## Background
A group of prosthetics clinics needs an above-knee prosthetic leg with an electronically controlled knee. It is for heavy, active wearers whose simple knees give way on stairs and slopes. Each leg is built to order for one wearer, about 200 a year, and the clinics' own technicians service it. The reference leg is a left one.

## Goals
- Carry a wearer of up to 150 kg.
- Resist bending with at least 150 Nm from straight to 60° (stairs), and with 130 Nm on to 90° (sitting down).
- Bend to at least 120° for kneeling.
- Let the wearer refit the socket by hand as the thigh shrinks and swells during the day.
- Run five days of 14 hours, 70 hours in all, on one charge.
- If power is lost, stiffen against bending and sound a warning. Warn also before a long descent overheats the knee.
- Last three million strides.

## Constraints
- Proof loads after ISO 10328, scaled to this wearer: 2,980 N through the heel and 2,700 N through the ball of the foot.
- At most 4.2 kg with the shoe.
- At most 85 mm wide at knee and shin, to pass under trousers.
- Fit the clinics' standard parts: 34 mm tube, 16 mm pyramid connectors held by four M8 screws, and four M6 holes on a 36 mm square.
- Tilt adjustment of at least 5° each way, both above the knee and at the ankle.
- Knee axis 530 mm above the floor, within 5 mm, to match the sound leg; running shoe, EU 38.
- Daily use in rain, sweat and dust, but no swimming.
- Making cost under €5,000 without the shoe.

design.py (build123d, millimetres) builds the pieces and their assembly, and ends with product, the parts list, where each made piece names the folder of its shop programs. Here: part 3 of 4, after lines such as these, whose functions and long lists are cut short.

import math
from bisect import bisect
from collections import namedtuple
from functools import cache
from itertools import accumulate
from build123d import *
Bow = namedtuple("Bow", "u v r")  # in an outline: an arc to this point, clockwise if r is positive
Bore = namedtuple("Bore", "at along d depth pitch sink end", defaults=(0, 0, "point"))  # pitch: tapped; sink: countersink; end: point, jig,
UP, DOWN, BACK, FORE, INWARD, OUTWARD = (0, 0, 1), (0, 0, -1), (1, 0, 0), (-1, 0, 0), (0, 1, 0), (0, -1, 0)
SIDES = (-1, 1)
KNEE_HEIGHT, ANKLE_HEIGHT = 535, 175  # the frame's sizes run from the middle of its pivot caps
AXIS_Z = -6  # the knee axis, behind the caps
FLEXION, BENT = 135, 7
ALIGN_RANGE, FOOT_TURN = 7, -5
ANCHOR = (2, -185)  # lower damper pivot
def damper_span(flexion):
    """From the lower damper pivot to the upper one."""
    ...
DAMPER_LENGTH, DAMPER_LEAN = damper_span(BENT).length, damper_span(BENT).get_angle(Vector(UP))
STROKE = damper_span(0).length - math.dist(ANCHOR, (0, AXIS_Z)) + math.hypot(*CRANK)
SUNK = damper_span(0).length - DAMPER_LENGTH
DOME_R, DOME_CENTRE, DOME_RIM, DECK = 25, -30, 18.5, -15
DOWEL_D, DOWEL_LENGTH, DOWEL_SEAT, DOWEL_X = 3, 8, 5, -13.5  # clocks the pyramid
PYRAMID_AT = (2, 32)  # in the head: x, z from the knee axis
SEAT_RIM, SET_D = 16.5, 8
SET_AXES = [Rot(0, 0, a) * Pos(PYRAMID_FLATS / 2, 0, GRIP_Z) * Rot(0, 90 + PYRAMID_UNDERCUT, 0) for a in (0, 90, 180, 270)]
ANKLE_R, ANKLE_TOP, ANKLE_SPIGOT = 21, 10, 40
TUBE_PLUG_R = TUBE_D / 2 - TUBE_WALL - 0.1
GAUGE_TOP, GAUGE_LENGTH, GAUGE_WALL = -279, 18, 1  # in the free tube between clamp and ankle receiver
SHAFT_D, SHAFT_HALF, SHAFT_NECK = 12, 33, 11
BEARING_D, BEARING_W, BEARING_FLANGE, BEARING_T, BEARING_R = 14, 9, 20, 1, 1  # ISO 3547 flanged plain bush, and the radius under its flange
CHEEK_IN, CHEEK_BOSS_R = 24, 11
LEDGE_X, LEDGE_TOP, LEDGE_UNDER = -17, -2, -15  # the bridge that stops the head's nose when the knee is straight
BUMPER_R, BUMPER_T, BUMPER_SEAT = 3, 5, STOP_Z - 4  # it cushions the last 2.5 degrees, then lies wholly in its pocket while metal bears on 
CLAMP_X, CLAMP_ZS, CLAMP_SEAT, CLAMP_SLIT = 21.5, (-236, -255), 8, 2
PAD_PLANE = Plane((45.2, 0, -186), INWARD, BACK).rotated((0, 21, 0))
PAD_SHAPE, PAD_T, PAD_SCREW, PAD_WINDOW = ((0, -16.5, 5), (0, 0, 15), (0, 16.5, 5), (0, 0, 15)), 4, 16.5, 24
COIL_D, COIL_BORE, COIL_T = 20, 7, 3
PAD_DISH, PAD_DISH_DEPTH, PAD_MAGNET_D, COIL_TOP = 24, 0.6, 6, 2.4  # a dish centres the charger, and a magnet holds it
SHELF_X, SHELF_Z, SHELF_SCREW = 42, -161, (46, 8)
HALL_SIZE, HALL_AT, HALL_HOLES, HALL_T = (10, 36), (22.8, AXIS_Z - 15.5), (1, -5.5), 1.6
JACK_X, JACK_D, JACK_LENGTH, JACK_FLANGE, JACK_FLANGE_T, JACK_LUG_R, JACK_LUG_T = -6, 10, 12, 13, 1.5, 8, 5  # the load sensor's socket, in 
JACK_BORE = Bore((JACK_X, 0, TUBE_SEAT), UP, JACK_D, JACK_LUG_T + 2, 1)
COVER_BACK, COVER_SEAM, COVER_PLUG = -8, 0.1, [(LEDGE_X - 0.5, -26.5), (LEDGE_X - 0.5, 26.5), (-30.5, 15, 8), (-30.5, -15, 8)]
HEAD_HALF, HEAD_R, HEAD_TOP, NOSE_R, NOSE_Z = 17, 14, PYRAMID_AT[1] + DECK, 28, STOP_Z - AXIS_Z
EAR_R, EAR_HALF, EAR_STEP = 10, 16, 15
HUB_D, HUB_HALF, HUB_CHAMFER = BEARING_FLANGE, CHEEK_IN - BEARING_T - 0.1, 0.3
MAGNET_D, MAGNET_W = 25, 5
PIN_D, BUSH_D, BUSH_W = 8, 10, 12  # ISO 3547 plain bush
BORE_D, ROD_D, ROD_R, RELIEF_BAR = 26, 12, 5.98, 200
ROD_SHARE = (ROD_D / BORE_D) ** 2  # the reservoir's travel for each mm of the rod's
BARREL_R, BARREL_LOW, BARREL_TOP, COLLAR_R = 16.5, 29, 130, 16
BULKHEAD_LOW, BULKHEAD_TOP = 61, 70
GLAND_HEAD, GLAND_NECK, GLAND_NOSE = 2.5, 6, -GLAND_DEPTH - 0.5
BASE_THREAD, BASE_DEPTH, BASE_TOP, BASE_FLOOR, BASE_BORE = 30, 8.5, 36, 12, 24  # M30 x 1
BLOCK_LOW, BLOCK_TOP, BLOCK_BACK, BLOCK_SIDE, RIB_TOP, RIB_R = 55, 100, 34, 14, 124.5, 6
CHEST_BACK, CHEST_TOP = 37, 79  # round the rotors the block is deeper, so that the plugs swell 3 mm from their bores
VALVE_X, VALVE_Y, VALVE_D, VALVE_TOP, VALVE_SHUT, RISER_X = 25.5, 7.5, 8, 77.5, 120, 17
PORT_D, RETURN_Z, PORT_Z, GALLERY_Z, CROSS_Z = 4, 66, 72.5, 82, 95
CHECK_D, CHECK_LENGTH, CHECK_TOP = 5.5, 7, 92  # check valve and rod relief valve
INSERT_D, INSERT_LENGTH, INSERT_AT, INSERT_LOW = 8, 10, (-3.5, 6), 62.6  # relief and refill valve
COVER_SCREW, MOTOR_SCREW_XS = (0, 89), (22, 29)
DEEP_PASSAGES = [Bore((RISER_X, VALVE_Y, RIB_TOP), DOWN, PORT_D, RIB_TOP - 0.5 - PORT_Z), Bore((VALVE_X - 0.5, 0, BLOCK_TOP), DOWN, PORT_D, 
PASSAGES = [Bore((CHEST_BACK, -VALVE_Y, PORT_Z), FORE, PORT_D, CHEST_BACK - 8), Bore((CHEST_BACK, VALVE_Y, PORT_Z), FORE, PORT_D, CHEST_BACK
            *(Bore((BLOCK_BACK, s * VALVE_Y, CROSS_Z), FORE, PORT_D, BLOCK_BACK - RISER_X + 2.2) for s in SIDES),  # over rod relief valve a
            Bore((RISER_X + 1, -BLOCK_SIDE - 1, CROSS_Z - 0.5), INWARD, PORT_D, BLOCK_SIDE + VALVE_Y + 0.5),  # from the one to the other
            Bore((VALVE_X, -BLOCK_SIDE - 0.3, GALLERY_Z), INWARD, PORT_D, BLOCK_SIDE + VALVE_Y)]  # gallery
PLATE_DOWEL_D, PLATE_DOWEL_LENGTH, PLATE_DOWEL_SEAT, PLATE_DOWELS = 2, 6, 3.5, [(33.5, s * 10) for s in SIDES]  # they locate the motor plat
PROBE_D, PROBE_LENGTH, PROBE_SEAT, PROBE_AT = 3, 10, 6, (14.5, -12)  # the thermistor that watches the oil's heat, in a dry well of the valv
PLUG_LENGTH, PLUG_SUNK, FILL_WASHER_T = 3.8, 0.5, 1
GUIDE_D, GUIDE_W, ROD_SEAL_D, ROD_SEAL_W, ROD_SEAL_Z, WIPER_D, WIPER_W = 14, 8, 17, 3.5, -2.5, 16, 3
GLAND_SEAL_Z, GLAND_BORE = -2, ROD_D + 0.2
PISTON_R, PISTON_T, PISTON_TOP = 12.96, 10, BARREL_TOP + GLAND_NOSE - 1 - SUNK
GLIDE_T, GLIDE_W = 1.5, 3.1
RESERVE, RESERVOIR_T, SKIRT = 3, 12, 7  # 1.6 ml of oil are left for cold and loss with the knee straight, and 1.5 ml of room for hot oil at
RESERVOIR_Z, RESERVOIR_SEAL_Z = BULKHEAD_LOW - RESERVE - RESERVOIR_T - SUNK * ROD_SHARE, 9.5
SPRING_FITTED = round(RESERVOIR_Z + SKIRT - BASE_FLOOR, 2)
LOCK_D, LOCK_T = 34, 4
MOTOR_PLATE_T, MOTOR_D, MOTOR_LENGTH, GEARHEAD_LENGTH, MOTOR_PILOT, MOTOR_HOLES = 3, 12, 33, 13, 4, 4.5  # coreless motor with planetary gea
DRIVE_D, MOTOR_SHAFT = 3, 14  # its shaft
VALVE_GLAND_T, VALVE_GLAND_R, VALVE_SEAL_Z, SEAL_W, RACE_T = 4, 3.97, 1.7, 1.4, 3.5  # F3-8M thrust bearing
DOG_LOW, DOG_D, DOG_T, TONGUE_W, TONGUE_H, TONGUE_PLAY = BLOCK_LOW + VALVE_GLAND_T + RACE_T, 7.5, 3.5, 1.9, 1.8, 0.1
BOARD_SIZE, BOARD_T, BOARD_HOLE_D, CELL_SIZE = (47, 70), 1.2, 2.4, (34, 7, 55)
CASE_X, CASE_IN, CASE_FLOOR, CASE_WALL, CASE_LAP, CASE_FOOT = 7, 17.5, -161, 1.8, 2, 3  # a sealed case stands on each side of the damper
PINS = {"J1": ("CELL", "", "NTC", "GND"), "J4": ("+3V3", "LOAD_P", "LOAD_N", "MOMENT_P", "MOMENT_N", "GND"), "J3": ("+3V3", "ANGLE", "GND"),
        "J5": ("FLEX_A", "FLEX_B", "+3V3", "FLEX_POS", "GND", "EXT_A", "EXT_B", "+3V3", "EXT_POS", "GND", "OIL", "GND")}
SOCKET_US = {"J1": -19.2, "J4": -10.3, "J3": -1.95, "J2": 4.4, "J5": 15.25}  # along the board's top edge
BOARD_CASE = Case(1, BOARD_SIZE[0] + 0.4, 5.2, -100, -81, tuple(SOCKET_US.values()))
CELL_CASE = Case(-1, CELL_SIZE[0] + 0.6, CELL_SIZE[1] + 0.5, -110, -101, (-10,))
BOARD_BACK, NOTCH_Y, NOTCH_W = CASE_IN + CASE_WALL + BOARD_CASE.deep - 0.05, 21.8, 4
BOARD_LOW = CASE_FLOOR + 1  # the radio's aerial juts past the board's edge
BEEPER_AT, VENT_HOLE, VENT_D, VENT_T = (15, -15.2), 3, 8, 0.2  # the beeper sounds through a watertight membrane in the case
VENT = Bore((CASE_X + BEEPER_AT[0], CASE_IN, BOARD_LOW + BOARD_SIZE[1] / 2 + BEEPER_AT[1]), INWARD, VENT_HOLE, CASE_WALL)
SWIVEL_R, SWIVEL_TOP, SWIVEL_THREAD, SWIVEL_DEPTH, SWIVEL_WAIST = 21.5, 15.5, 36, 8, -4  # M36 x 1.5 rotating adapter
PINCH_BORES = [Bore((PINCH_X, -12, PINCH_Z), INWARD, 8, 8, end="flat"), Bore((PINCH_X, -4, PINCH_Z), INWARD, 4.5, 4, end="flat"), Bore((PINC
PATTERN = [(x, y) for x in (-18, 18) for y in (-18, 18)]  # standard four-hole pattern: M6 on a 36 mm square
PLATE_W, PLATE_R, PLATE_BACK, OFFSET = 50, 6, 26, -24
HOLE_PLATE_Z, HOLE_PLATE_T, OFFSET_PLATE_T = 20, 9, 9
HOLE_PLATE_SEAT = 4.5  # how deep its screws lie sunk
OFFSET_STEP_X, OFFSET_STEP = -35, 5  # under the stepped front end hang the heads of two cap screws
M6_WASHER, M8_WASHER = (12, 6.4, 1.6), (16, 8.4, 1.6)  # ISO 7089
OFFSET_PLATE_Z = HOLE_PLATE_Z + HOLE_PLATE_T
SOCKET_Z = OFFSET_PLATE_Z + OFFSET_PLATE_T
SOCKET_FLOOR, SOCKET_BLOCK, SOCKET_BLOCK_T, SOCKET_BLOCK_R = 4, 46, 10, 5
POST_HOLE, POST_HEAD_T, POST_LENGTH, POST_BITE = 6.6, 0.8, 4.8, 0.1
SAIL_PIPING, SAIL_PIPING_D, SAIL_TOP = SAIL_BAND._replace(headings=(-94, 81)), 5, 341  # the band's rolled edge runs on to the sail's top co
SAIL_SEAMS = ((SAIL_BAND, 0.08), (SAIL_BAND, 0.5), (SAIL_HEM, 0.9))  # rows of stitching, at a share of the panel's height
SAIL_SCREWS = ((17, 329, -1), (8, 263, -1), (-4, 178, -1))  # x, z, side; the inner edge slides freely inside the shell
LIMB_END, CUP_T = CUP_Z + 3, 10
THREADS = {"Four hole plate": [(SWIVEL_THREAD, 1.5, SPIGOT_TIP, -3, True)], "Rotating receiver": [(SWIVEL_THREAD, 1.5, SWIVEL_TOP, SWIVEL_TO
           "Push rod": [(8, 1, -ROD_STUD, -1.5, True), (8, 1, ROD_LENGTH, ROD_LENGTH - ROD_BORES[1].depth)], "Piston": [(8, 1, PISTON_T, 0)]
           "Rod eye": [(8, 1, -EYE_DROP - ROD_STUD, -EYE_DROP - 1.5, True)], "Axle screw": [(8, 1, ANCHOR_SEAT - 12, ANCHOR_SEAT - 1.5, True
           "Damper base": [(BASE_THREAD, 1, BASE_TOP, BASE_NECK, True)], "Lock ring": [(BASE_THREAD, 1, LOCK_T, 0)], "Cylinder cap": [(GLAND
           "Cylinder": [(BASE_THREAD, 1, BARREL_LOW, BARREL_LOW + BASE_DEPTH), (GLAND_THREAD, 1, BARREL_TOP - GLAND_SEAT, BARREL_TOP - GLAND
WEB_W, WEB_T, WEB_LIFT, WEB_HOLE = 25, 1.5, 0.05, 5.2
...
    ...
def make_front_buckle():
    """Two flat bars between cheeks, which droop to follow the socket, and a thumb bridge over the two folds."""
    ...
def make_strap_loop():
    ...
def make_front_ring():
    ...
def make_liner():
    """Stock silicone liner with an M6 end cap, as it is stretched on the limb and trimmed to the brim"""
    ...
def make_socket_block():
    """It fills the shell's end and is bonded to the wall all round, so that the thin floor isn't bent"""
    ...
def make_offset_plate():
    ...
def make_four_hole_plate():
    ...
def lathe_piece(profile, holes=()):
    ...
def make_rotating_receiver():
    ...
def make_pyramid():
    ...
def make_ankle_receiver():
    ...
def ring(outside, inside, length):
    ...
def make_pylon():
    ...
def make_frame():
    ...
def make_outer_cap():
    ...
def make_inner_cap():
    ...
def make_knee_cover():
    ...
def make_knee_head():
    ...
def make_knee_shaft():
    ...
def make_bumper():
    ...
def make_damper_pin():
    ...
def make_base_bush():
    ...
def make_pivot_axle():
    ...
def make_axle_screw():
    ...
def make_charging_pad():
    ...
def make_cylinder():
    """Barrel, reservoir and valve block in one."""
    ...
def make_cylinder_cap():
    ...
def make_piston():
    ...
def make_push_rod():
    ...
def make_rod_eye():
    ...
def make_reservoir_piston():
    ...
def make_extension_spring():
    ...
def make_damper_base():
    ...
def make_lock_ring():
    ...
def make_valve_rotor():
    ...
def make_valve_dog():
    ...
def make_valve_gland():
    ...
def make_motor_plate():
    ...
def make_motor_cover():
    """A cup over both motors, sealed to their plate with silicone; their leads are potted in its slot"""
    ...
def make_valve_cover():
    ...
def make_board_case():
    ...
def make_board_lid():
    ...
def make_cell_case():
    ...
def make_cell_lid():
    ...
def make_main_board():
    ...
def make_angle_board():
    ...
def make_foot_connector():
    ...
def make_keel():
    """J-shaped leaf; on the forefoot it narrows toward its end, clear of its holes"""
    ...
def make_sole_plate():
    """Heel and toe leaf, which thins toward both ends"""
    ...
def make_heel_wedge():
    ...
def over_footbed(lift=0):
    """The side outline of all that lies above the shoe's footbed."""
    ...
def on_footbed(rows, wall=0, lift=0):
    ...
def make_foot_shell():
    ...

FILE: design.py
def sock_ring(k):
    """Points round the sock at one of its levels."""
    (swell, share), up = SOCK_ROLLS[k], k / (len(SOCK_ROLLS) - 1)
    rise, points = up * (SOCK_TOP - SOCK_LOW), []
    level = Plane(Pos(SOCK_X, 0, SOCK_LOW + rise) * Rot(0, SOCK_TILT * up, 0))
    for a in (math.radians(degrees) for degrees in range(3, 360, 5)):
        out = swell + share * sum(depth * math.sin(count * a + slant * rise + size * math.sin(wanders * a + count)) for depth, count, slant, wanders, size in SOCK_FOLDS)
        points.append(level.from_local_coords(((SOCK_SIZE[0] + out) * math.cos(a), (SOCK_SIZE[1] + out) * math.sin(a))))
    return points


def sock_hem():
    points = sock_ring(len(SOCK_ROLLS) - 1)[::3]
    return row_through([(point, Vector(UP)) for point in (points[-1], *points, *points[:2])])[1:-1]


def make_sock():
    rings = [sock_ring(k) for k in range(len(SOCK_ROLLS))]
    with BuildPart() as sock:
        add(last(FOOT_ROWS, SHELL_WALL))
        disc(150, SOCK_LOW - SOCK_TUCK, SOCK_LOW, Mode.INTERSECT)
        loft([Face(Wire([Edge.make_spline(points, periodic=True, parameters=list(range(len(points) + 1)))])) for points in rings])
        with BuildSketch(Plane((SOCK_X, 0, SOCK_LOW - SOCK_TUCK + SOCK_T))):
            Ellipse(*SOCK_SIZE)
        extrude(amount=2 * (SOCK_TOP - SOCK_LOW), mode=Mode.SUBTRACT)
        prism([*((KEEL_BACK, s * KEEL_W / 2) for s in SIDES), *((-TANG_R, -s * KEEL_W / 2, TANG_R) for s in SIDES)], TANG_LOW, SOCK_LOW, Mode.SUBTRACT)
    return sock.part


def under(line):
    """The side outline of all that lies below a line from heel to toe."""
    return [(line[-1][0], -10), (line[0][0], -10), line[0], line[1:]]


def on_upper(spots, side, lift=0):
    """Points (x, z) on one side of the shoe, each with its normal."""
    hits = [strike(last(SHOE_ROWS), Pos(x, side * 70, z) * Rot(90, 0, 0)) for x, z in spots]
    return [(point + normal * lift, normal) for point, normal in hits]


def round_upper(spots, lift=0):
    """A row that runs along one side of the shoe, round its end and back."""
    return row_through(on_upper(spots, -1, lift) + on_upper(spots[::-1], 1, lift))


def lacing():
    """The lace from each eyelet over the tongue to the next one across, and from the last two to the knot: points and headings."""
    eyes = {s: on_upper(EYELETS, s, 1) for s in SIDES}
    cords = [[(eyes[s][-1][0], eyes[s][-1][1] + Vector(0, -s / 2, 1)), (LACE_KNOT, (0, -s, 0))] for s in SIDES]
    for s, k, n in ((1, 0, 0), *((s, k, k + 1) for k in range(len(EYELETS) - 1) for s in SIDES)):
        (start, out), (end, back) = eyes[s][k], eyes[-s][n]
        crown, normal = strike(last(SHOE_ROWS), Pos((start.X + end.X) / 2 - 3, 0.1, 130))
        heading = (end - start).normalized()
        cords.append([(start, heading + out * 1.5), (crown + normal * LACE_D * (0.6 - 0.3 * s), heading), (end, heading - back * 1.5)])
    return cords


def shoe_layer(low, high):
    """Keeps of the piece in hand what lies between two heights over the upper."""
    add(last(SHOE_ROWS, -high), mode=Mode.INTERSECT)
    add(last(SHOE_ROWS, -low), mode=Mode.SUBTRACT)


def throat():
    prism(THROAT, 60, 150, Mode.SUBTRACT)
    for point, normal in (hit for s in SIDES for hit in on_upper(EYELETS + SPARE_EYELETS, s)):
        disc(EYELET_D, -2 * UPPER_T, 2 * UPPER_T, Mode.SUBTRACT, plane=Plane(point, z_dir=normal))


def make_shoe_upper():
    with BuildPart() as upper:
        across(over_footbed(), -70, 70)
        for piece in (COLLAR, HEEL_TAB, [(-80, 150), *((x, z - 1) for x, z in COLLAR_LINE), *((x + 1, z - 1) for x, z in HEEL_TAB_LINE), (85, 110), (85, 150)]):
            across(piece, -70, 70, Mode.SUBTRACT)
        shoe_layer(-UPPER_T, 0)
        throat()
    return upper.part


def make_shoe_overlay():
    with BuildPart() as overlay:
        across(OVERLAY, -70, 70)
        for window in (*OVERLAY_WINDOWS, under(MIDSOLE_LINE)):
            across(window, -70, 70, Mode.SUBTRACT)
        shoe_layer(0, OVERLAY_T)
    return overlay.part


def make_shoe_toe_cap():
    """It runs on up both sides of the throat, and takes the eyelets."""
    with BuildPart() as cap:
        across(TOE_CAP, -70, 70)
        for piece in (COLLAR, under(MIDSOLE_LINE)):
            across(piece, -70, 70, Mode.SUBTRACT)
        shoe_layer(0, OVERLAY_T)
        throat()
    return cap.part


def make_shoe_collar():
    with BuildPart() as collar:
        across(COLLAR, -70, -1)
        prism(THROAT, 60, 150, Mode.SUBTRACT)
        shoe_layer(-UPPER_T, PADDING_T)
    return collar.part


def make_shoe_inner_collar():
    return mirror(make_shoe_collar(), Plane.XZ)


def make_shoe_heel_tab():
    with BuildPart() as tab:
        across(HEEL_TAB, -70, 70)
        shoe_layer(-UPPER_T, PADDING_T)
    return tab.part


def make_shoe_lining():
    """The padding round the ankle."""
    with BuildPart() as lining:
        across(LINING, -70, 70)
        add(last(SHOE_ROWS, UPPER_T), mode=Mode.INTERSECT)
        add(last(FOOT_ROWS), mode=Mode.SUBTRACT)
    return lining.part


def make_shoe_tongue():
    with BuildPart() as tongue:
        prism(oblong(*TONGUE_SHAPE), *TONGUE_XS, plane=Plane.YZ)
        shoe_layer(-UPPER_T - TONGUE_T, -UPPER_T)
    return tongue.part


@cache
def tread():
    """The sole with its heel pad, grooved into lobes."""
    with BuildPart() as side:
        across([*TREAD_LINE, SOLE_LINE[0], SOLE_LINE[1:]], -70, 70)
        grooves = [(x, strike(side.part, Pos(x, 0, -5))[0].Z) for x in TREAD_XS]
        for x, z in grooves:
            across([(x - TREAD_W, z - TREAD_DEPTH), (x + TREAD_W, z - TREAD_DEPTH), (x, z + TREAD_DEPTH)], -70, 70, Mode.SUBTRACT)
    with BuildPart() as flutes:
        for x, z in grooves:
            across([(x - FLEX_W / 2, z), (x + FLEX_W / 2, z), (x + FLEX_W / 4, z + FLEX_HEIGHT), (x - FLEX_W / 4, z + FLEX_HEIGHT)], -70, 70)
        add(last(SOLE_ROWS, FLEX_DEPTH), mode=Mode.SUBTRACT)
    with BuildPart() as sole:
        add(last(SOLE_ROWS))
        add(side.part, mode=Mode.INTERSECT)
        add(flutes.part, mode=Mode.SUBTRACT)
        add(on_footbed(SHOE_ROWS), mode=Mode.SUBTRACT)
    return sole.part


def tread_piece(mode):
    start, *bevel = [(x, z + HEEL_PAD_T) for x, z in (TREAD_LINE[-2], *TREAD_LINE[-1])]
    with BuildPart() as piece:
        add(tread())
        across([(HEEL_PAD_X, -5), (HEEL_PAD_X, HEEL_PAD_T), start, bevel, (bevel[-1][0], -5)], -70, 70, mode)
    return piece.part


def make_shoe_sole():
    return tread_piece(Mode.SUBTRACT)


def make_shoe_heel_pad():
    return tread_piece(Mode.INTERSECT)


def make_shoe_midsole():
    """Its rim cups the upper."""
    with BuildPart() as midsole:
        across(under(MIDSOLE_LINE), -70, 70)
        across(under(SOLE_LINE), -70, 70, Mode.SUBTRACT)
        add(last(SOLE_ROWS), mode=Mode.INTERSECT)
        add(on_footbed(SHOE_ROWS), mode=Mode.SUBTRACT)
    return midsole.part


# ---- Bought parts

KEYS = {1.6: 1.5, 2: 1.5, 2.5: 2, 3: 2.5, 4: 3, 5: 4, 6: 5, 8: 6}
CAP_HEADS = {1.6: 3, 2: 3.8, 2.5: 4.5, 3: 5.5, 4: 7, 5: 8.5, 6: 10}
BUTTON_HEADS = {5: (9.5, 2.75), 6: (10.5, 3.3), 8: (14, 4.4)}


def shank(d, length):
    tip = min(0.12 * d, 0.6)
    return [(0, -length), (d / 2 - tip, -length), (d / 2, tip - length)]


def cap_screw(d, length):
    r = CAP_HEADS[d] / 2
    with BuildPart() as screw:
        turned([*shank(d, length), (d / 2, 0), (r, 0), (r, 0.9 * d), (r - 0.08 * d, d), (0, d)])
        key_socket(KEYS[d], d, 0.55 * d)
    return screw.part


def button_screw(d, length):
    head, high = BUTTON_HEADS[d]
    with BuildPart() as screw:
        turned([*shank(d, length), (d / 2, 0), (head / 2, 0), (head / 2, 0.15 * high), Bow(0.4 * d, high, -0.6 * head), (0, high)])
        key_socket(max(KEYS[d] - 1, 1.3), high, 0.6 * high)
    return screw.part


def sunk_screw(d, length):
    with BuildPart() as screw:
        turned([*shank(d, length), (d / 2, -0.62 * d), (1.12 * d, 0), (0, 0)])
        key_socket(max(KEYS[d] - 1, 1.5), 0, 0.44 * d)
    return screw.part


def set_screw(d, length):
    with BuildPart() as screw:
        turned([*shank(d, length), (d / 2, 0), (0, 0)])
        key_socket(d / 2, 0, 0.39 * length)
    return screw.part


def rivet(d, grip):
    r, high = 0.875 * d, 0.6 * d
    crown = (r**2 + high**2) / (2 * high)
    return lathe_piece([(0, -grip - high), Bow(r, -grip, -crown), (d / 2, -grip), (d / 2, 0), (r, 0), Bow(0, high, -crown)])


def o_ring(bore, cord):
    with BuildPart() as seal:
        Torus((bore + cord) / 2, cord / 2)
    return seal.part


def make_post_nut():
    return lathe_piece([(2.5, -POST_HEAD_T), (5.3, -POST_HEAD_T), (6, -0.3), (6, 0), (3.2, 0), (3.2, POST_LENGTH), (2.5, POST_LENGTH)], [Bore((s * 4.5, 0, -POST_HEAD_T), UP, 1, 1, end="flat") for s in SIDES])


def make_sole_nut():
    with BuildPart() as nut:
        with BuildSketch():
            RegularPolygon(5, 6, major_radius=False)
        extrude(amount=5.2)
        turned([(0, 5.2), (4.7, 5.2), (4, 7), (0, 7)])
        disc(6, 0, 7, Mode.SUBTRACT)
    return nut.part


def make_knee_bush():
    bore, r, end = SHAFT_D / 2 + 0.015, BEARING_D / 2, BEARING_W - BEARING_T
    return lathe_piece([(bore, -BEARING_T, BEARING_R + BEARING_T), (BEARING_FLANGE / 2, -BEARING_T), (BEARING_FLANGE / 2, 0), (r, 0, BEARING_R), (r, end - 0.6), (r - 0.3, end), (bore, end)])


def make_rod_seal():
    """A U-ring with its lips toward the oil, drawn as they stand when free."""
    r0, r1, lip = ROD_D / 2, ROD_SEAL_D / 2, 0.2
    return lathe_piece([(r0 - lip, 0), (r0 + 0.8, 0), ((r0 + r1) / 2, 1.5), (r1 - 0.8, 0), (r1 + lip, 0), (r1 + lip, 2.4), (r1, ROD_SEAL_W), (r0, ROD_SEAL_W), (r0 - lip, 2.4)])


def make_wiper():
    return lathe_piece([(ROD_D / 2 + 0.5, 0), (WIPER_D / 2, 0), (WIPER_D / 2, WIPER_W), (ROD_R - 0.2, WIPER_W)])


def make_valve_motor():
    with BuildPart() as motor:
        disc(MOTOR_D, -GEARHEAD_LENGTH, 0)
        disc(MOTOR_D - 2, -MOTOR_LENGTH, -GEARHEAD_LENGTH)
        disc(MOTOR_PILOT - 0.02, 0, 1)
        disc(DRIVE_D + 0.06, -4, 1, Mode.SUBTRACT)
        for s in SIDES:
            disc(1.6, -3, 0, Mode.SUBTRACT, (s * MOTOR_HOLES, 0))
    return motor.part


def make_motor_shaft():
    with BuildPart() as shaft:
        disc(DRIVE_D, -4, MOTOR_SHAFT)
        prism(oblong(-2, 2, 1, 2), MOTOR_SHAFT - 3.4, MOTOR_SHAFT, Mode.SUBTRACT)
    return shaft.part


def make_sound_vent():
    return lathe_piece(oblong(0, VENT_D / 2, 0, VENT_T))


def make_cell():
    with BuildPart() as cell:
        Box(*CELL_SIZE)
        fillet(cell.edges().filter_by(Axis.Z), 2)
    return cell.part


def plug(d, length):
    return lathe_piece([(0, 0), (d / 2 - 0.3, 0), (d / 2, 0.3), (d / 2, length - 0.3), (d / 2 - 0.3, length), (0, length)])


def make_pylon_socket():
    return lathe_piece([(0, 9), (3.5, 9), (3.5, -JACK_FLANGE_T), (JACK_FLANGE / 2, -JACK_FLANGE_T), (JACK_FLANGE / 2, 0), (JACK_D / 2, 0), (JACK_D / 2, JACK_LENGTH - 0.6), (JACK_D / 2 - 0.6, JACK_LENGTH), (0, JACK_LENGTH)])


def make_load_sensor():
    return ring(2 * TUBE_PLUG_R, 2 * (TUBE_PLUG_R - GAUGE_WALL), GAUGE_LENGTH)


# ---- Places

KNEE = Pos(0, 0, KNEE_HEIGHT)
FOOT = Rot(0, 0, FOOT_TURN)
ANKLE = FOOT * Pos(0, 0, ANKLE_HEIGHT)
PIVOT = KNEE * Pos(0, 0, AXIS_Z)
HEAD = PIVOT * Rot(0, BENT, 0)
SOCKET = HEAD * Pos(PYRAMID_AT[0], 0, PYRAMID_AT[1])
DAMPER = KNEE * Pos(ANCHOR[0], 0, ANCHOR[1]) * Rot(0, DAMPER_LEAN, 0)
EYE = DAMPER * Pos(0, 0, DAMPER_LENGTH)
PAD = KNEE * PAD_PLANE.location
BOARD = KNEE * Pos(CASE_X, BOARD_BACK, BOARD_LOW + BOARD_SIZE[1] / 2) * Rot(90, 0, 0)
CELL = KNEE * Pos(CASE_X, CELL_SIZE[1] / 2 - CASE_IN - CASE_WALL - CELL_CASE.deep, CASE_FLOOR + CELL_SIZE[2] / 2)
HALL = KNEE * Pos(LEDGE_X, *HALL_AT) * Plane.YZ.location
FLIP = Rot(180, 0, 0)
SOLE_NUTS = [FOOT * KEEL_FOOT * Pos(SOLE_SCREW[0], s * SOLE_SCREW[1], KEEL_T) for s in SIDES]
KEEL_SCREWS = [FOOT * Pos(b.at) * Rot(0, 90, 0) for b in KEEL_BORES[:2]]
STUDS = [SOCKET * Pos(x + OFFSET, y, OFFSET_PLATE_Z + OFFSET_STEP) * FLIP for x, y in PATTERN[:2]]
CAP, PISTON_AT, FILL = DAMPER * Pos(0, 0, BARREL_TOP), DAMPER * Pos(0, 0, PISTON_TOP), DAMPER * Pos(CHEST_BACK, 0, RETURN_Z) * Rot(0, 90, 0)
PLUGS = [DAMPER * Plane(b.at, z_dir=b.along).location for b in PASSAGES + DEEP_PASSAGES]
PROBE = DAMPER * Pos(*PROBE_AT, BLOCK_LOW + PROBE_SEAT - PROBE_LENGTH)
VALVES = [DAMPER * Pos(VALVE_X, s * VALVE_Y, 0) for s in SIDES]
MOTORS = [v * Pos(0, 0, BLOCK_LOW - MOTOR_PLATE_T) for v in VALVES]


def facing(side):
    return Rot(-90 * side, 0, 0)


def at(place, x=0, y=0, z=0):
    return list((place * Pos(x, y, z)).position)


def way(place, x=0, y=0, z=1):
    return list((place * Pos(x, y, z)).position - place.position)


def copies(name, count):
    return [f"{name}-{k + 1}" for k in range(count)]


def put(names, source, travel):
    return {"put": names if isinstance(names, list) else [names], "from": list(source), "travel": travel}


if __name__ == "__main__":
    pyramid, loop, buckle, post_nut = make_pyramid(), make_strap_loop(), make_front_buckle(), make_post_nut()
    rotor, motor, motor_shaft = make_valve_rotor(), make_valve_motor(), make_motor_shaft()
    top, middle, low = ([SOCKET * place for place in strap_places(k)] for k in range(len(STRAPS)))
    lanyard = [SOCKET * place for place in lanyard_places()]
    seats = [(SOCKET * seat, depth, web) for seat, depth, web in fixings()]
    assembly = Compound(children=[
        FOOT * make_shoe_sole(),  # Shoe sole-1
        FOOT * make_shoe_heel_pad(),  # Shoe heel pad-1
        FOOT * make_shoe_midsole(),  # Shoe midsole-1
        FOOT * make_shoe_upper(),  # Shoe upper-1
        FOOT * make_shoe_overlay(),  # Shoe overlay-1
        FOOT * make_shoe_toe_cap(),  # Shoe toe cap-1
        FOOT * make_shoe_collar(),  # Shoe collar-1
        FOOT * make_shoe_inner_collar(),  # Shoe inner collar-1
        FOOT * make_shoe_heel_tab(),  # Shoe heel tab-1
        FOOT * make_shoe_lining(),  # Shoe lining-1

        FOOT * make_shoe_tongue(),  # Shoe tongue-1
        FOOT * make_foot_shell(),  # Foot shell-1
        FOOT * make_sock(),  # Sock-1
        FOOT * SOLE_SEAT * make_sole_plate(),  # Sole plate-1
        FOOT * make_keel(),  # Keel-1
        FOOT * KEEL_FOOT * Pos(0, WEDGE_W / 2, 0) * Rot(90, 0, 0) * make_heel_wedge(),  # Heel wedge-1
        *[FOOT * SOLE_SEAT * Pos(b.at) * FLIP * sunk_screw(6, 20) for b in SOLE_PLATE_BORES],  # Sole screw
        *[place * ring(*M6_WASHER) for place in SOLE_NUTS],  # Sole washer
        *[place * Pos(0, 0, M6_WASHER[2]) * make_sole_nut() for place in SOLE_NUTS],  # Sole nut
        *[place * ring(*M8_WASHER) for place in KEEL_SCREWS],  # Keel washer
        *[place * Pos(0, 0, M8_WASHER[2]) * button_screw(8, 25) for place in KEEL_SCREWS],  # Keel screw
        FOOT * make_foot_connector(),  # Foot connector-1
        ANKLE * Pos(-PYRAMID_AT[0], -CROSS_PIN_LENGTH / 2, -PYRAMID_AT[1]) * facing(1) * plug(SHAFT_D, CROSS_PIN_LENGTH),  # Pyramid pin-1
        *[place * pyramid for place in (ANKLE, SOCKET)],  # Pyramid
        *[place * Pos(DOWEL_X, 0, DECK - DOWEL_SEAT) * plug(DOWEL_D, DOWEL_LENGTH) for place in (ANKLE, SOCKET)],  # Pyramid dowel
        ANKLE * make_ankle_receiver(),  # Ankle receiver-1
        *[ANKLE * axis * Pos(0, 0, 14) * set_screw(SET_D, 14) for axis in SET_AXES],  # Alignment screw
        ANKLE * Pos(0, 0, ANKLE_TOP) * make_pylon(),  # Pylon-1
        KNEE * Pos(0, 0, GAUGE_TOP - GAUGE_LENGTH) * make_load_sensor(),  # Load sensor-1
        KNEE * make_frame(),  # Frame-1
        KNEE * Pos(JACK_BORE.at) * make_pylon_socket(),  # Pylon socket-1
        *[KNEE * Pos(CLAMP_X, -CLAMP_SEAT, z) * facing(-1) * cap_screw(5, 20) for z in CLAMP_ZS],  # Clamp screw
        *[PIVOT * facing(s) * Pos(0, 0, CHEEK_IN) * make_knee_bush() for s in SIDES],  # Knee bush
        KNEE * Pos(0, 0, BUMPER_SEAT) * make_bumper(),  # Bumper-1
        KNEE * make_outer_cap(),  # Outer cap-1
        KNEE * make_inner_cap(),  # Inner cap-1
        KNEE * Pos(0, 0, COVER_SEAM) * make_knee_cover(),  # Knee cover-1
        DAMPER * facing(-1) * make_pivot_axle(),  # Pivot axle-1
        DAMPER * facing(1) * make_axle_screw(),  # Axle screw-1
        PAD * make_charging_pad(),  # Charging pad-1
        PAD * Pos(0, 0, COIL_TOP - COIL_T) * ring(COIL_D, COIL_BORE, COIL_T),  # Charging coil-1
        PAD * Pos(0, 0, COIL_TOP - COIL_T) * plug(PAD_MAGNET_D, COIL_T),  # Pad magnet-1
        *[PAD * Pos(0, s * PAD_SCREW, PAD_T) * sunk_screw(2.5, 8) for s in SIDES],  # Cover screw
        KNEE * make_board_case(),  # Board case-1
        KNEE * Pos(VENT.at) * facing(-1) * make_sound_vent(),  # Sound vent-1
        KNEE * make_board_lid(),  # Board lid-1
        KNEE * make_cell_case(),  # Cell case-1
        KNEE * make_cell_lid(),  # Cell lid-1
        *[KNEE * Pos(SHELF_SCREW[0], s * SHELF_SCREW[1], SHELF_Z + CASE_FOOT) * cap_screw(3, 8) for s in SIDES],  # Case screw
        BOARD * make_main_board(),  # Main board-1
        CELL * make_cell(),  # Battery-1
        HALL * make_angle_board(),  # Angle board-1
        *[HALL * Pos(0, v, HALL_T) * cap_screw(2, 5) for v in HALL_HOLES],  # Angle board screw
        HEAD * make_knee_head(),  # Knee head-1
        HEAD * facing(1) * make_knee_shaft(),  # Knee shaft-1
        HEAD * Pos(PYRAMID_AT[0], 0, math.sqrt((SHAFT_NECK / 2) ** 2 - (PYRAMID_AT[0] - 1.9) ** 2) + 6) * set_screw(5, 6),  # Shaft screw-1
        HEAD * facing(1) * Pos(0, 0, HEAD_HALF) * ring(MAGNET_D, HUB_D, MAGNET_W),  # Ring magnet-1
        EYE * facing(1) * make_damper_pin(),  # Damper pin-1
        *[EYE * facing(s) * Pos(0, 0, EAR_HALF) * sunk_screw(5, 8) for s in SIDES],  # Pin screw
        DAMPER * make_cylinder(),  # Cylinder-1
        CAP * make_cylinder_cap(),  # Cylinder cap-1
        CAP * Pos(0, 0, GLAND_SEAL_Z) * o_ring(26, 1.5),  # Cap seal-1
        CAP * Pos(0, 0, GLAND_NOSE) * ring(GUIDE_D, ROD_D + 0.02, GUIDE_W),  # Rod guide-1
        CAP * Pos(0, 0, ROD_SEAL_Z + 0.3) * make_rod_seal(),  # Rod seal-1
        CAP * Pos(0, 0, GLAND_NECK - WIPER_W) * make_wiper(),  # Wiper-1
        DAMPER * Pos(0, 0, RESERVOIR_Z) * make_reservoir_piston(),  # Reservoir piston-1
        DAMPER * Pos(0, 0, RESERVOIR_Z + RESERVOIR_SEAL_Z) * o_ring(23, 1.5),  # Reservoir seal-1
        DAMPER * make_damper_base(),  # Damper base-1
        DAMPER * Pos(0, 0, BARREL_LOW - LOCK_T) * make_lock_ring(),  # Lock ring-1
        *[DAMPER * facing(s) * make_base_bush() for s in SIDES],  # Base bush
        DAMPER * Pos(0, 0, BASE_FLOOR) * make_extension_spring(),  # Extension spring-1
        VALVES[1] * Pos(0, 0, CHECK_TOP - CHECK_LENGTH) * plug(CHECK_D, CHECK_LENGTH),  # Check valve-1
        VALVES[0] * Pos(0, 0, CHECK_TOP - CHECK_LENGTH) * plug(CHECK_D, CHECK_LENGTH),  # Rod relief valve-1
        DAMPER * Pos(*INSERT_AT, INSERT_LOW) * plug(INSERT_D, INSERT_LENGTH),  # Refill valve-1
        DAMPER * Pos(INSERT_AT[0], -INSERT_AT[1], INSERT_LOW) * plug(INSERT_D, INSERT_LENGTH),  # Relief valve-1
        *[place * Pos(0, 0, PLUG_SUNK) * plug(PORT_D, PLUG_LENGTH) for place in PLUGS],  # Port plug
        PROBE * plug(PROBE_D, PROBE_LENGTH),  # Oil thermistor-1
        FILL * ring(9, 5.1, FILL_WASHER_T),  # Fill washer-1
        FILL * Pos(0, 0, FILL_WASHER_T) * button_screw(5, 6),  # Fill screw-1
        DAMPER * make_valve_cover(),  # Valve cover-1
        DAMPER * Pos(BLOCK_BACK + 2.5, *COVER_SCREW) * Rot(0, 90, 0) * sunk_screw(2.5, 6),  # Valve cover screw-1
        DAMPER * Pos(0, 0, BLOCK_LOW - MOTOR_PLATE_T) * make_motor_plate(),  # Motor plate-1
        *[DAMPER * Pos(*spot, BLOCK_LOW + PLATE_DOWEL_SEAT - PLATE_DOWEL_LENGTH) * plug(PLATE_DOWEL_D, PLATE_DOWEL_LENGTH) for spot in PLATE_DOWELS],  # Plate dowel
        *[DAMPER * Pos(x, 0, BLOCK_LOW - MOTOR_PLATE_T) * FLIP * cap_screw(2, 8) for x in MOTOR_SCREW_XS],  # Motor plate screw
        DAMPER * Pos(VALVE_X, 0, BLOCK_LOW - MOTOR_PLATE_T) * make_motor_cover(),  # Motor cover-1
        *[place * motor for place in MOTORS],  # Valve motor
        *[place * motor_shaft for place in MOTORS],  # Motor shaft
        *[place * Pos(s * MOTOR_HOLES, 0, MOTOR_PLATE_T - 1.7) * cap_screw(1.6, 3) for place in MOTORS for s in SIDES],  # Motor screw
        *[place * Pos(0, 0, BLOCK_LOW) * make_valve_gland() for place in VALVES],  # Valve gland
        *[place * Pos(0, 0, BLOCK_LOW + VALVE_SEAL_Z) * o_ring(6, 1) for place in VALVES],  # Rotor seal
        *[place * Pos(0, 0, BLOCK_LOW + VALVE_GLAND_T - SEAL_W / 2) * o_ring(DRIVE_D, 1) for place in VALVES],  # Shaft seal
        *[place * Pos(0, 0, DOG_LOW - RACE_T) * ring(VALVE_D - 0.1, 3.2, RACE_T - 0.05) for place in VALVES],  # Thrust bearing
        *[place * Pos(0, 0, DOG_LOW) * make_valve_dog() for place in VALVES],  # Valve dog
        *[place * Pos(0, 3.5, DOG_LOW + DOG_T / 2) * facing(1) * set_screw(2, 2.5) for place in VALVES],  # Rotor screw
        *[place * rotor for place in VALVES],  # Valve rotor
        PISTON_AT * make_push_rod(),  # Push rod-1
        PISTON_AT * Pos(0, 0, -PISTON_T) * make_piston(),  # Piston-1
        PISTON_AT * Pos(0, 0, -PISTON_T / 2) * o_ring(18, 2.65),  # Piston seal-1
        PISTON_AT * Pos(0, 0, -(PISTON_T + GLIDE_W) / 2) * ring(BORE_D, BORE_D - 2 * GLIDE_T, GLIDE_W),  # Glide ring-1
        EYE * make_rod_eye(),  # Rod eye-1
        EYE * facing(1) * Pos(0, 0, -BUSH_W / 2) * ring(BUSH_D, PIN_D + 0.02, BUSH_W),  # Bush-1
        SOCKET * make_rotating_receiver(),  # Rotating receiver-1
        *[SOCKET * axis * Pos(0, 0, 14) * set_screw(SET_D, 14) for axis in SET_AXES],  # Alignment screw
        SOCKET * Pos(PINCH_BORES[1].at) * facing(-1) * cap_screw(4, 12),  # Pinch screw-1
        SOCKET * Pos(0, 0, HOLE_PLATE_Z) * make_four_hole_plate(),  # Four hole plate-1
        SOCKET * Pos(0, 0, OFFSET_PLATE_Z) * make_offset_plate(),  # Offset plate-1
        *[SOCKET * Pos(x, y, HOLE_PLATE_Z + HOLE_PLATE_SEAT) * FLIP * sunk_screw(6, 12) for x, y in PATTERN],  # Plate screw
        *[SOCKET * Pos(x + OFFSET, y, OFFSET_PLATE_Z) * FLIP * sunk_screw(6, 22) for x, y in PATTERN[2:]],  # Socket screw
        *[place * ring(*M6_WASHER) for place in STUDS],  # Stud washer
        *[place * Pos(0, 0, M6_WASHER[2]) * cap_screw(6, 20) for place in STUDS],  # Stud screw
        SOCKET * Pos(OFFSET, 0, SOCKET_Z + SOCKET_FLOOR) * make_socket_block(),  # Socket block-1
        SOCKET * make_socket_shell(),  # Socket shell-1
        SOCKET * make_lanyard_guide(),  # Lanyard guide-1
        SOCKET * make_distal_cup(),  # Distal cup-1
        SOCKET * make_sail(),  # Sail-1
        SOCKET * make_sail_band(),  # Sail band-1
        SOCKET * make_sail_hem(),  # Sail hem-1
        SOCKET * make_sail_tab(),  # Sail tab-1
        top[0] * make_top_tab(),  # Top tab-1
        middle[0] * make_middle_tab(),  # Middle tab-1
        low[0] * make_low_tab(),  # Low tab-1
        *[place * Pos(0, 0, -RING_T / 2) * loop for place in (top[1], middle[1], low[1], lanyard[1])],  # Strap loop
        top[2] * make_top_strap(),  # Top strap-1
        middle[2] * make_middle_strap(),  # Middle strap-1
        low[2] * make_low_strap(),  # Low strap-1
        top[3] * Pos(0, 0, -RING_T / 2) * make_front_ring(),  # Front ring-1
        *[place * buckle for place in (middle[3], low[3])],  # Front buckle
        top[4] * make_top_pull(),  # Top pull-1
        middle[4] * make_middle_pull(),  # Middle pull-1
        low[4] * make_low_pull(),  # Low pull-1
        lanyard[2] * make_chafe(),  # Chafe-1
        lanyard[0] * make_lanyard(),  # Lanyard-1
        *[seat * button_screw(5, 6) for seat, _, _ in seats[:len(SAIL_SCREWS)]],  # Sail screw
        *[seat * Pos(0, 0, web) * button_screw(5, 10) for seat, _, web in seats[len(SAIL_SCREWS):]],  # Strap screw
        *[seat * Pos(0, 0, -depth) * post_nut for seat, depth, _ in seats],  # Post nut
        SOCKET * rivet_place() * rivet(5, RIVET_GRIP),  # Rivet-1
        SOCKET * make_liner(),  # Liner-1
        lanyard[0] * Pos(0, 0, -WEB_T / 2) * FLIP * button_screw(6, 8),  # Liner screw-1
    ])

    MADE = {  # piece: material, finish
        "Foot shell": ("rubber", "#dfa874 rubber"), "Heel wedge": ("rubber NR", "black rubber"), "Foot connector": ("aluminium 7075-T6", "black anodised"),
        "Pyramid": ("stainless steel 420", "stainless steel"), "Ankle receiver": ("stainless steel 420", "stainless steel"),
        "Pylon": ("aluminium 7075-T6", "aluminium"), "Frame": ("aluminium A356", "#bdb29c paint"), "Bumper": ("rubber NBR", "black rubber"),
        "Outer cap": ("PA12", "#6a5a52 plastic"), "Inner cap": ("PA12", "#6a5a52 plastic"), "Knee cover": ("PA12", "#4e4238 plastic"), "Charging pad": ("PA12", "#4e4238 plastic"),
        "Pivot axle": ("stainless steel 420", "stainless steel"), "Axle screw": ("stainless steel 303", "stainless steel"), "Main board": ("FR4", "green"), "Angle board": ("FR4", "green"),
        **{name: ("PA12", "dark grey plastic") for name in ("Board case", "Board lid", "Cell case", "Cell lid", "Motor cover")},
        "Knee head": ("aluminium 7075-T6", "aluminium"), "Knee shaft": ("stainless steel 420", "stainless steel"), "Damper pin": ("stainless steel 420", "stainless steel"),
        "Cylinder": ("aluminium 7075-T6", "aluminium"), "Cylinder cap": ("aluminium 7075-T6", "aluminium"), "Damper base": ("aluminium 7075-T6", "aluminium"), "Lock ring": ("aluminium 7075-T6", "aluminium"),
        "Base bush": ("phosphor bronze", "bronze"), "Extension spring": ("spring steel", "steel"), "Valve cover": ("PA12", "#b9b8b4 plastic"), "Motor plate": ("aluminium 7075-T6", "aluminium"),
        "Valve rotor": ("stainless steel 420", "stainless steel"), "Valve dog": ("stainless steel 303", "stainless steel"), "Valve gland": ("phosphor bronze", "bronze"),
        "Push rod": ("alloy steel 42CrMo4", "chrome"), "Piston": ("phosphor bronze", "bronze"),
        "Reservoir piston": ("aluminium 7075-T6", "aluminium"), "Rod eye": ("alloy steel 42CrMo4", "nickel"), "Rotating receiver": ("stainless steel 420", "blackened steel"),
        "Four hole plate": ("aluminium 7075-T6", "#c4b87c anodised"), "Offset plate": ("aluminium 7075-T6", "aluminium"),
        "Socket block": ("aluminium 7075-T6", "aluminium"), "Socket shell": ("PC", "#38342f paint"), "Lanyard guide": ("PA12", "#38342f plastic"), "Distal cup": ("PA12", "dark grey plastic"),
        "Sail": ("fabric", "#94784a fabric"), "Sail band": ("fabric", "#8a6c46 fabric"), "Sail hem": ("fabric", "#8a6c46 fabric"),
        **{name: ("fabric", "#1c1c1e fabric") for name in ("Sail tab", "Top tab", "Middle tab", "Low tab", "Top strap", "Middle strap", "Low strap", "Top pull", "Middle pull", "Low pull", "Chafe", "Lanyard")},
        "Strap loop": ("stainless spring steel 301", "blackened steel"), "Front buckle": ("PA12", "black plastic"), "Front ring": ("stainless spring steel 301", "stainless steel"),
    }
    STANDARD = {
        "Sole screw": "ISO10642 M6x20", "Sole washer": "ISO7089 M6", "Keel washer": "ISO7089 M8",
        "Sole nut": "ISO7040 M6", "Keel screw": "ISO7380 M8x25", "Pyramid pin": "ISO2338 12x28", "Pyramid dowel": "ISO2338 3x8", "Cover screw": "ISO10642 M2.5x8",
        "Valve cover screw": "ISO10642 M2.5x6", "Case screw": "ISO4762 M3x8", "Angle board screw": "ISO4762 M2x5", "Shaft screw": "ISO4026 M5x6", "Fill screw": "ISO7380 M5x6", "Motor plate screw": "ISO4762 M2x8",
        "Plate dowel": "ISO2338 2x6", "Motor screw": "ISO4762 M1.6x3", "Rotor screw": "ISO4026 M2x2.5", "Plate screw": "ISO10642 M6x12", "Socket screw": "ISO10642 M6x22", "Sail screw": "ISO7380 M5x6",
        "Strap screw": "ISO7380 M5x10", "Liner screw": "ISO7380 M6x8",
    }
    BLACKENED = {"Alignment screw": "ISO4026 M8x14", "Clamp screw": "ISO4762 M5x20", "Pin screw": "ISO10642 M5x8", "Pinch screw": "ISO4762 M4x12", "Stud screw": "ISO4762 M6x20", "Stud washer": "ISO7089 M6"}
    SEALS = {"Cap seal": "ORING 26x1.5", "Reservoir seal": "ORING 23x1.5", "Rotor seal": "ORING 6x1", "Shaft seal": "ORING 3x1", "Piston seal": "ORING 18x2.65"}
    SHOE = {"Shoe sole": ("rubber", "#22a9c6 rubber", 100), "Shoe heel pad": ("rubber", "#55607a rubber", 15), "Shoe midsole": ("foam", "#f1eef0 foam", 45), "Shoe upper": ("fabric", "#a59ea9 fabric", 55),
            "Shoe overlay": ("fabric", "#c4c3c8 fabric", 15), "Shoe toe cap": ("fabric", "#99939d fabric", 10), "Shoe collar": ("fabric", "#4cbfd0 fabric", 2), "Shoe inner collar": ("fabric", "#4cbfd0 fabric", 2),
            "Shoe heel tab": ("fabric", "#d9ece8 fabric", 3), "Shoe lining": ("foam", "#f4f4f8 fabric", 8), "Shoe tongue": ("fabric", "#aaa6b8 fabric", 7)}
    FOOT_SPRINGS = {"Keel": 65, "Sole plate": 66}
    SERVO = "coreless gear motor 12 mm, 3 V, 6.5 ohm, 10000 rpm, planetary 35:1, with magnetic position sensor on its output"
    BRIDGE_COLOURS = ("red", "green", "white", "blue", "yellow", "black")

    def thread(d, pitch, z0, z1, male=False, x=0):
        return {"male": male, "d": d, "pitch": pitch, "from": [x, 0, z0], "to": [x, 0, z1]}

    pieces = {
        **{name: {"folder": name.lower().replace(" ", "_"), "material": material, "finish": finish} for name, (material, finish) in MADE.items()},
        **{name: {"bought": size, "finish": "stainless steel"} for name, size in STANDARD.items()},
        **{name: {"bought": size, "finish": "blackened steel"} for name, size in BLACKENED.items()},
        **{name: {"bought": size, "material": "rubber NBR"} for name, size in SEALS.items()},
        **{name: {"bought": "running shoe, left, EU 38", "material": material, "finish": finish, "grams": grams} for name, (material, finish, grams) in SHOE.items()},
        **{name: {"bought": "carbon fibre foot spring set, size 24, for 150 kg", "material": "carbon fibre", "finish": "black plastic", "grams": grams} for name, grams in FOOT_SPRINGS.items()},
        "Sock": {"bought": "polyethylene fibre foot sock", "material": "fabric", "finish": "#f0e2d8 fabric", "grams": 15},
        "Liner": {"bought": "silicone locking liner, stock size", "material": "silicone", "finish": "#b9b4ac rubber", "grams": 300, "threads": [thread(6, 1, LIMB_END, LIMB_END + 9, x=OFFSET)]},
        "Load sensor": {"bought": "sealed strain gauge sleeve for 30 mm bore, two 2 kohm bridges: axial force and fore-aft moment", "material": "aluminium", "finish": "aluminium", "grams": 6},
        "Pylon socket": {"bought": "sealed push-pull panel socket, 6 pins, M10 x 1, with potted leads", "material": "brass", "finish": "nickel", "grams": 5, "threads": [thread(JACK_D, 1, 0, JACK_LENGTH, True)]},
        "Bush": {"bought": "plain bush 8x10x12, PTFE on bronze", "material": "bronze", "finish": "bronze", "grams": 2.5},
        "Knee bush": {"bought": "flanged plain bush 12x14x9, PTFE on bronze", "material": "bronze", "finish": "bronze", "grams": 4},
        "Rod guide": {"bought": "plain bush 12x14x8, PTFE on bronze", "material": "bronze", "finish": "bronze", "grams": 2.5},
        "Rod seal": {"bought": "polyurethane U-ring rod seal 12x17x3.5, 400 bar", "material": "TPU", "finish": "#2f5fa8 rubber", "grams": 0.4},
        "Wiper": {"bought": "metal-cased NBR rod wiper 12x16x3", "material": "rubber NBR", "finish": "black rubber", "grams": 0.8},
        "Glide ring": {"bought": "bronze-filled PTFE piston glide ring for 26 mm bore, 400 bar", "material": "PTFE", "finish": "#6b5a40 plastic", "grams": 1, "flexible": True},
        "Thrust bearing": {"bought": "thrust ball bearing F3-8M", "material": "steel", "finish": "steel", "grams": 1},
        "Charging coil": {"bought": "inductive charging receiver 20 mm, 5 V 0.5 A", "finish": "copper", "grams": 4},
        "Battery": {"bought": "lithium-ion cell 703455, 3.7 V 1500 mAh, with protection circuit and thermistor", "finish": "#3b6ea8 plastic", "grams": 29},
        "Oil thermistor": {"bought": "NTC thermistor 10 kohm, sealed in a stainless sleeve 3x10, with leads, to 150 C", "material": "stainless steel", "finish": "stainless steel", "grams": 0.2},
        "Ring magnet": {"bought": "ring magnet 25x20x5, magnetised across its diameter", "finish": "nickel", "grams": 7},  # its neutral line faces the sensor at half flexion
        "Sound vent": {"bought": "self-adhesive acoustic vent 8 mm, membrane on polyester fleece, IP67", "material": "fabric", "finish": "white fabric", "grams": 0.02},
        "Pad magnet": {"bought": "MAGNET 6x3", "finish": "nickel"},
        "Fill washer": {"bought": "copper sealing washer DIN 7603 A 5x9x1", "material": "copper", "finish": "copper", "grams": 0.4},
        "Check valve": {"bought": "check valve insert 5.5 mm, 280 bar", "material": "stainless steel", "finish": "stainless steel", "grams": 1},  # opens upward
        "Refill valve": {"bought": "check valve insert 8 mm, 280 bar", "material": "stainless steel", "finish": "stainless steel", "grams": 2.5},  # opens upward
        "Relief valve": {"bought": f"pressure relief valve insert 8 mm, set to {RELIEF_BAR} bar", "material": "stainless steel", "finish": "stainless steel", "grams": 3},  # opens downward
        "Rod relief valve": {"bought": f"pressure relief valve insert 5.5 mm, set to {RELIEF_BAR} bar", "material": "stainless steel", "finish": "stainless steel", "grams": 1},  # opens downward
        "Port plug": {"bought": "expander plug 4 mm, 350 bar", "material": "stainless steel", "finish": "stainless steel", "grams": 0.3},
        "Valve motor": {"bought": SERVO, "finish": "steel", "grams": 14, "threads": [thread(1.6, 0.35, 0, -3, x=s * MOTOR_HOLES) for s in SIDES]},
        "Motor shaft": {"bought": SERVO, "finish": "steel", "grams": 1},
        "Post nut": {"bought": "binding post M5, thin flat head for a pin spanner", "material": "stainless steel", "finish": "stainless steel", "grams": 1, "threads": [thread(5, 0.8, POST_LENGTH, -POST_HEAD_T)]},
        "Rivet": {"bought": f"RIVET 5x{RIVET_GRIP}", "material": "copper", "finish": "copper"},
    }
    for name, planned in THREADS.items():
        pieces[name]["threads"] = [thread(*t) for t in planned]

    shoe = [f"{name}-1" for name in SHOE]
    grips = [(f"{joint} screw {k + 1}", f"Alignment screw-{first + k}", body, place * axis, 3.5 * 360)
             for joint, first, body, place in (("ankle", 1, "shank", ANKLE), ("socket", 5, "receiver", SOCKET)) for k, axis in enumerate(SET_AXES)]
    shell_screws = [*copies("Sail screw", len(SAIL_SCREWS)), *copies("Strap screw", len(STRAPS))]
    inserts = ["Check valve-1", "Rod relief valve-1", "Refill valve-1", "Relief valve-1", *copies("Port plug", len(PLUGS))]
    tabs, bands, pulls = ([f"{level} {kind}-1" for level in ("Top", "Middle", "Low")] for kind in ("tab", "strap", "pull"))
    fronts = ["Front ring-1", *copies("Front buckle", 2)]
    rod_up, rod_down, rod_back = way(DAMPER), way(DAMPER, z=-1), way(DAMPER, 1, 0, 0)
    thigh_up, thigh_down = way(SOCKET), way(SOCKET, z=-1)
    valve_joints = ("flexion valve", "extension valve")
    tail = along(lanyard[0], (*LANYARD_RUN, LANYARD_RETURN[0]))
    stitching = {"#a9a9a6 fabric": [*(stitches(tail, LANYARD_RETURN[1:], s * STITCH_Y) for s in SIDES), *(bar_tack(along(tail, LANYARD_RETURN[1:]) * Pos(-back, 0, 0)) for back in (1, STITCH_BOX))],
                 "#38383a fabric": [row for (level, _), places in zip(LEVELS, (top, middle, low)) for kind, k, steps, face in (("tab", 0, 3, -1), ("strap", 2, 3, -1), ("pull", 4, 2, 1))
                                    for row in box_stitch(places[k], WEBBING[f"{level}_{kind}"][1], steps, face)],
                 "#6b5233 fabric": [[SOCKET * spot for spot in cloth_row(panel, share, panel.thick + STITCH_D / 2)] for panel, share in SAIL_SEAMS]}
    shoe_cords = [*(("#8a84a0 fabric", row, STITCH_D) for row in (round_upper(TOE_SEAM, OVERLAY_T + STITCH_D / 2), *(row_through(on_upper(seam, s, STITCH_D / 2)) for seam in SIDE_SEAMS for s in SIDES))),
                  *(("#4f7580 fabric", row_through(on_upper(edge, s, WELT_D / 2)), WELT_D) for edge in (ARCH_EDGE, [HEEL_EDGES[1][-1], *HEEL_EDGES[0], *HEEL_EDGES[1]]) for s in SIDES),
                  *((SHOE["Shoe collar"][1], row_through(on_upper(COLLAR_LINE[1:], s)), COLLAR_ROLL_D) for s in SIDES), (SHOE["Shoe heel tab"][1], round_upper(HEEL_TAB_LINE), COLLAR_ROLL_D),
                  ("#e6d2c4 fabric", sock_hem(), SOCK_HEM_D)]

    def sewn(body, finish, row, d=STITCH_D):
        return {"d": d, "finish": finish, "through": [[body, at(spot), way(spot, 1, 0, 0)] for spot in row]}

    def leads(socket, end, colours, size, amps, first=0):
        pins = [(k + 1, net) for k, net in enumerate(PINS[socket]) if net][first:]
        return [[net, f"board.{pin}", f"{end}.{k + 1}", f"{size} {colour}", amps] for k, ((pin, net), colour) in enumerate(zip(pins, colours))]

    def main(socket):
        return {"board": "Main board-1", "ref": socket}

    def notch(socket, rise=0):
        return at(KNEE, CASE_X + SOCKET_US[socket], NOTCH_Y, BOARD_CASE.roof + CASE_WALL + rise)

    def bend_to(flexion):
        return {"knee": flexion - BENT, "reservoir": (damper_span(flexion).length - DAMPER_LENGTH) * ROD_SHARE}

    product = {
        "name": "Above-knee prosthetic leg",
        "yearly": 200,  # each leg is built to order, round one wearer's socket
        "pieces": pieces,
        "bodies": {
            "shank": ["Frame-1"],
            "foot": [*shoe, "Foot shell-1", "Sock-1", "Sole plate-1", "Keel-1", "Heel wedge-1", "Foot connector-1", "Pyramid pin-1", "Pyramid-1", "Pyramid dowel-1",
                     *(c for name in ("Sole screw", "Sole washer", "Sole nut", "Keel washer", "Keel screw") for c in copies(name, 2))],
            "head": ["Knee head-1", "Knee shaft-1", "Shaft screw-1", "Ring magnet-1", "Pyramid-2", "Pyramid dowel-2", "Damper pin-1", *copies("Pin screw", 2)],
            "damper": ["Cylinder-1", "Cylinder cap-1", "Cap seal-1", "Rod guide-1", "Rod seal-1", "Wiper-1", "Damper base-1", "Lock ring-1", "Extension spring-1", "Fill washer-1", "Fill screw-1",
                       "Valve cover-1", "Valve cover screw-1", "Motor plate-1", "Motor cover-1", "Oil thermistor-1", *inserts, *copies("Motor screw", 4),
                       *(c for name in ("Base bush", "Motor plate screw", "Plate dowel", "Valve motor", "Valve gland", "Rotor seal", "Shaft seal", "Thrust bearing") for c in copies(name, 2))],
            "rod": ["Push rod-1", "Piston-1", "Piston seal-1", "Glide ring-1", "Rod eye-1", "Bush-1"],
            "reservoir": ["Reservoir piston-1", "Reservoir seal-1"],
            **{joint: [f"{name}-{k + 1}" for name in ("Valve rotor", "Valve dog", "Rotor screw", "Motor shaft")] for k, joint in enumerate(valve_joints)},
            "receiver": ["Rotating receiver-1", "Pinch screw-1"],
            "socket": ["Four hole plate-1", "Offset plate-1", "Socket block-1", "Socket shell-1", "Lanyard guide-1", "Distal cup-1", "Sail-1", "Sail band-1", "Sail hem-1", "Sail tab-1", "Lanyard-1",
                       "Rivet-1", "Liner-1", "Liner screw-1", "Chafe-1", *tabs, *bands, *pulls, *fronts, *(c for name in ("Plate screw", "Strap loop") for c in copies(name, 4)),
                       *(c for name in ("Socket screw", "Stud washer", "Stud screw") for c in copies(name, 2)), *shell_screws, *copies("Post nut", len(seats))],
            **{joint: [name] for joint, name, *_ in grips},
        },
        # The ten screws through the socket shell go in dry, with a nylon patch, since liquid locker cracks polycarbonate.
        # Every other metal thread takes anaerobic locker, which also seals the piston's bore; it is not listed
        "joins": [
            ["Pyramid-1", "Foot connector-1", "glue"], ["Pyramid dowel-1", "Foot connector-1", "press"], ["Pyramid pin-1", "Foot connector-1", "press"], ["Heel wedge-1", "Sole plate-1", "glue"],
            ["Ankle receiver-1", "Pylon-1", "glue"], ["Load sensor-1", "Pylon-1", "glue"], ["Frame-1", "Pylon-1", "clamp"],
            *([c, "Frame-1", "press"] for c in copies("Knee bush", 2)),
            *([c, "Frame-1", "glue"] for c in ("Bumper-1", "Outer cap-1", "Inner cap-1", "Knee cover-1")),  # caps and cover sit on adhesive film, and are prised off for service
            ["Charging coil-1", "Charging pad-1", "glue"], ["Pad magnet-1", "Charging pad-1", "glue"],  # potted
            ["Battery-1", "Cell case-1", "glue"], ["Main board-1", "Board case-1", "glue"], ["Sound vent-1", "Board case-1", "glue"],
            ["Board lid-1", "Board case-1", "glue"], ["Cell lid-1", "Cell case-1", "glue"], ["Motor cover-1", "Motor plate-1", "glue"],  # silicone, which is slit for service
            ["Pyramid-2", "Knee head-1", "glue"], ["Pyramid dowel-2", "Knee head-1", "press"], ["Ring magnet-1", "Knee head-1", "glue"],
            *([c, "Damper base-1", "press"] for c in copies("Base bush", 2)), ["Bush-1", "Rod eye-1", "press"], ["Rod guide-1", "Cylinder cap-1", "press"], ["Wiper-1", "Cylinder cap-1", "press"],
            *([c, "Cylinder-1", "press"] for c in copies("Plate dowel", 2)), ["Oil thermistor-1", "Cylinder-1", "glue"],  # heat-conducting epoxy
            *([c, "Cylinder-1", "crimp"] for c in inserts),  # each slides in, and its own pin then swells its ribs into the bore
            ["Socket block-1", "Socket shell-1", "glue"],  # bedded to its top in rigid two-part polyurethane, on the bare shell
            ["Distal cup-1", "Socket block-1", "glue"], *([cloth, "Sail-1", "sew"] for cloth in ("Sail band-1", "Sail hem-1", *pulls[1:])), [pulls[0], "Sail band-1", "sew"],
            ["Sail tab-1", "Sail hem-1", "sew"], ["Lanyard guide-1", "Socket shell-1", "glue"],
            # The webbing is wound round each bar, and sewn to itself behind it.
            ["Strap loop-4", "Chafe-1", "tie"], *([eye, web, "tie"] for k in range(3) for web, eye in ((tabs[k], f"Strap loop-{k + 1}"), (bands[k], f"Strap loop-{k + 1}"), (bands[k], fronts[k]))),
        ],
        "joints": [
            # With its four screws backed out, a receiver only rests on its dome.
            # A pyramid can't be set about its own axis: "turn" is only its slack between loose screws, and toe-out is set at the tube clamp
            {"name": "ankle alignment", "type": "ball", "on": "shank", "moves": "foot", "at": at(ANKLE, z=DOME_CENTRE), "axis": UP,
             "range": {"tilt": [-ALIGN_RANGE, ALIGN_RANGE], "lean": [-ALIGN_RANGE, ALIGN_RANGE], "turn": [-3, 3]},
             "after": {joint: turn for joint, _, _, _, turn in grips[:4]}, "holds_by": ["Alignment screw-1", "Pyramid-1"], "lifts_off": True},
            {"name": "knee", "type": "hinge", "on": "shank", "moves": "head", "at": at(PIVOT), "axis": INWARD, "range": [-BENT, FLEXION - BENT], "holds_by": "load"},  # the wearer moves it, and the oil brakes it
            {"name": "socket alignment", "type": "ball", "on": "head", "moves": "receiver", "at": at(SOCKET, z=DOME_CENTRE), "axis": thigh_up,
             "range": {"tilt": [-ALIGN_RANGE, ALIGN_RANGE], "lean": [-ALIGN_RANGE, ALIGN_RANGE], "turn": [-3, 3]},
             "after": {joint: turn for joint, _, _, _, turn in grips[4:]}, "holds_by": ["Alignment screw-5", "Pyramid-2"], "lifts_off": True},
            {"name": "socket rotation", "type": "screw", "on": "receiver", "moves": "socket", "at": at(SOCKET, z=SWIVEL_TOP), "axis": thigh_up, "pitch": 1.5, "range": [-180, 180],
             "holds_by": ["Rotating receiver-1", "Four hole plate-1"]},  # the pinch screw is slackened first; there is no stop, and further turns unscrew it
            {"name": "damper swing", "type": "hinge", "on": "shank", "moves": "damper", "at": at(DAMPER), "axis": INWARD, "range": [-13.5, 0.5]},
            {"name": "piston", "type": "slide", "on": "damper", "moves": "rod", "at": at(PISTON_AT), "axis": rod_up, "range": [SUNK - STROKE, SUNK]},
            {"name": "reservoir", "type": "slide", "on": "damper", "moves": "reservoir", "at": at(DAMPER, z=RESERVOIR_Z), "axis": rod_up,
             "range": [BASE_TOP - RESERVOIR_Z, BULKHEAD_LOW - RESERVOIR_T - RESERVOIR_Z], "holds_by": "load"},  # it floats between the oil and its spring
            *({"name": joint, "type": "hinge", "on": "damper", "moves": joint, "at": at(place, z=PORT_Z), "axis": rod_up, "range": [0, VALVE_SHUT]} for joint, place in zip(valve_joints, VALVES)),
            *({"name": joint, "type": "screw", "on": body, "moves": joint, "at": at(place), "axis": way(place), "pitch": 1.25, "range": [0, turn]} for joint, _, body, place, turn in grips),
        ],
        "loops": [{"between": ["rod", "head"], "at": at(EYE), "axis": INWARD}],
        "stops": [{"joint": "knee", "at": end - BENT, "between": ["Knee head-1", "Frame-1"]} for end in (0, FLEXION)],
        "bends": [["Bumper-1", "Knee head-1"]],
        "springs": [{"copy": "Extension spring-1", "from": ["damper", at(DAMPER, z=BASE_FLOOR)], "to": ["reservoir", at(DAMPER, z=BASE_FLOOR + SPRING_FITTED)]}],
        # The wearer's hip swings the leg; the two motors only set the oil valves that brake the knee. The speed is that under rated load: 0.08 s from free swing to firm stance.
        "drives": [{"joint": joint, "by": [f"Valve motor-{k + 1}", f"Motor shaft-{k + 1}"], "rated": 0.01, "peak": 0.035, "speed": 1200} for k, joint in enumerate(valve_joints)],
        "cables": [*({"d": d, "finish": "#1f9fd0 fabric", "through": [["foot", at(FOOT, *point), way(FOOT, *heading)] for point, heading in cord]} for d, cords in ((LACE_D, lacing()), (BOW_D, LACE_BOW)) for cord in cords),
                   sewn("socket", "#a08560 fabric", [SOCKET * spot for spot in cloth_row(SAIL_PIPING, 1, 1)], SAIL_PIPING_D),
                   *(sewn("socket", finish, row) for finish, rows in stitching.items() for row in rows), *(sewn("foot", finish, [FOOT * spot for spot in row], d) for finish, row, d in shoe_cords)],
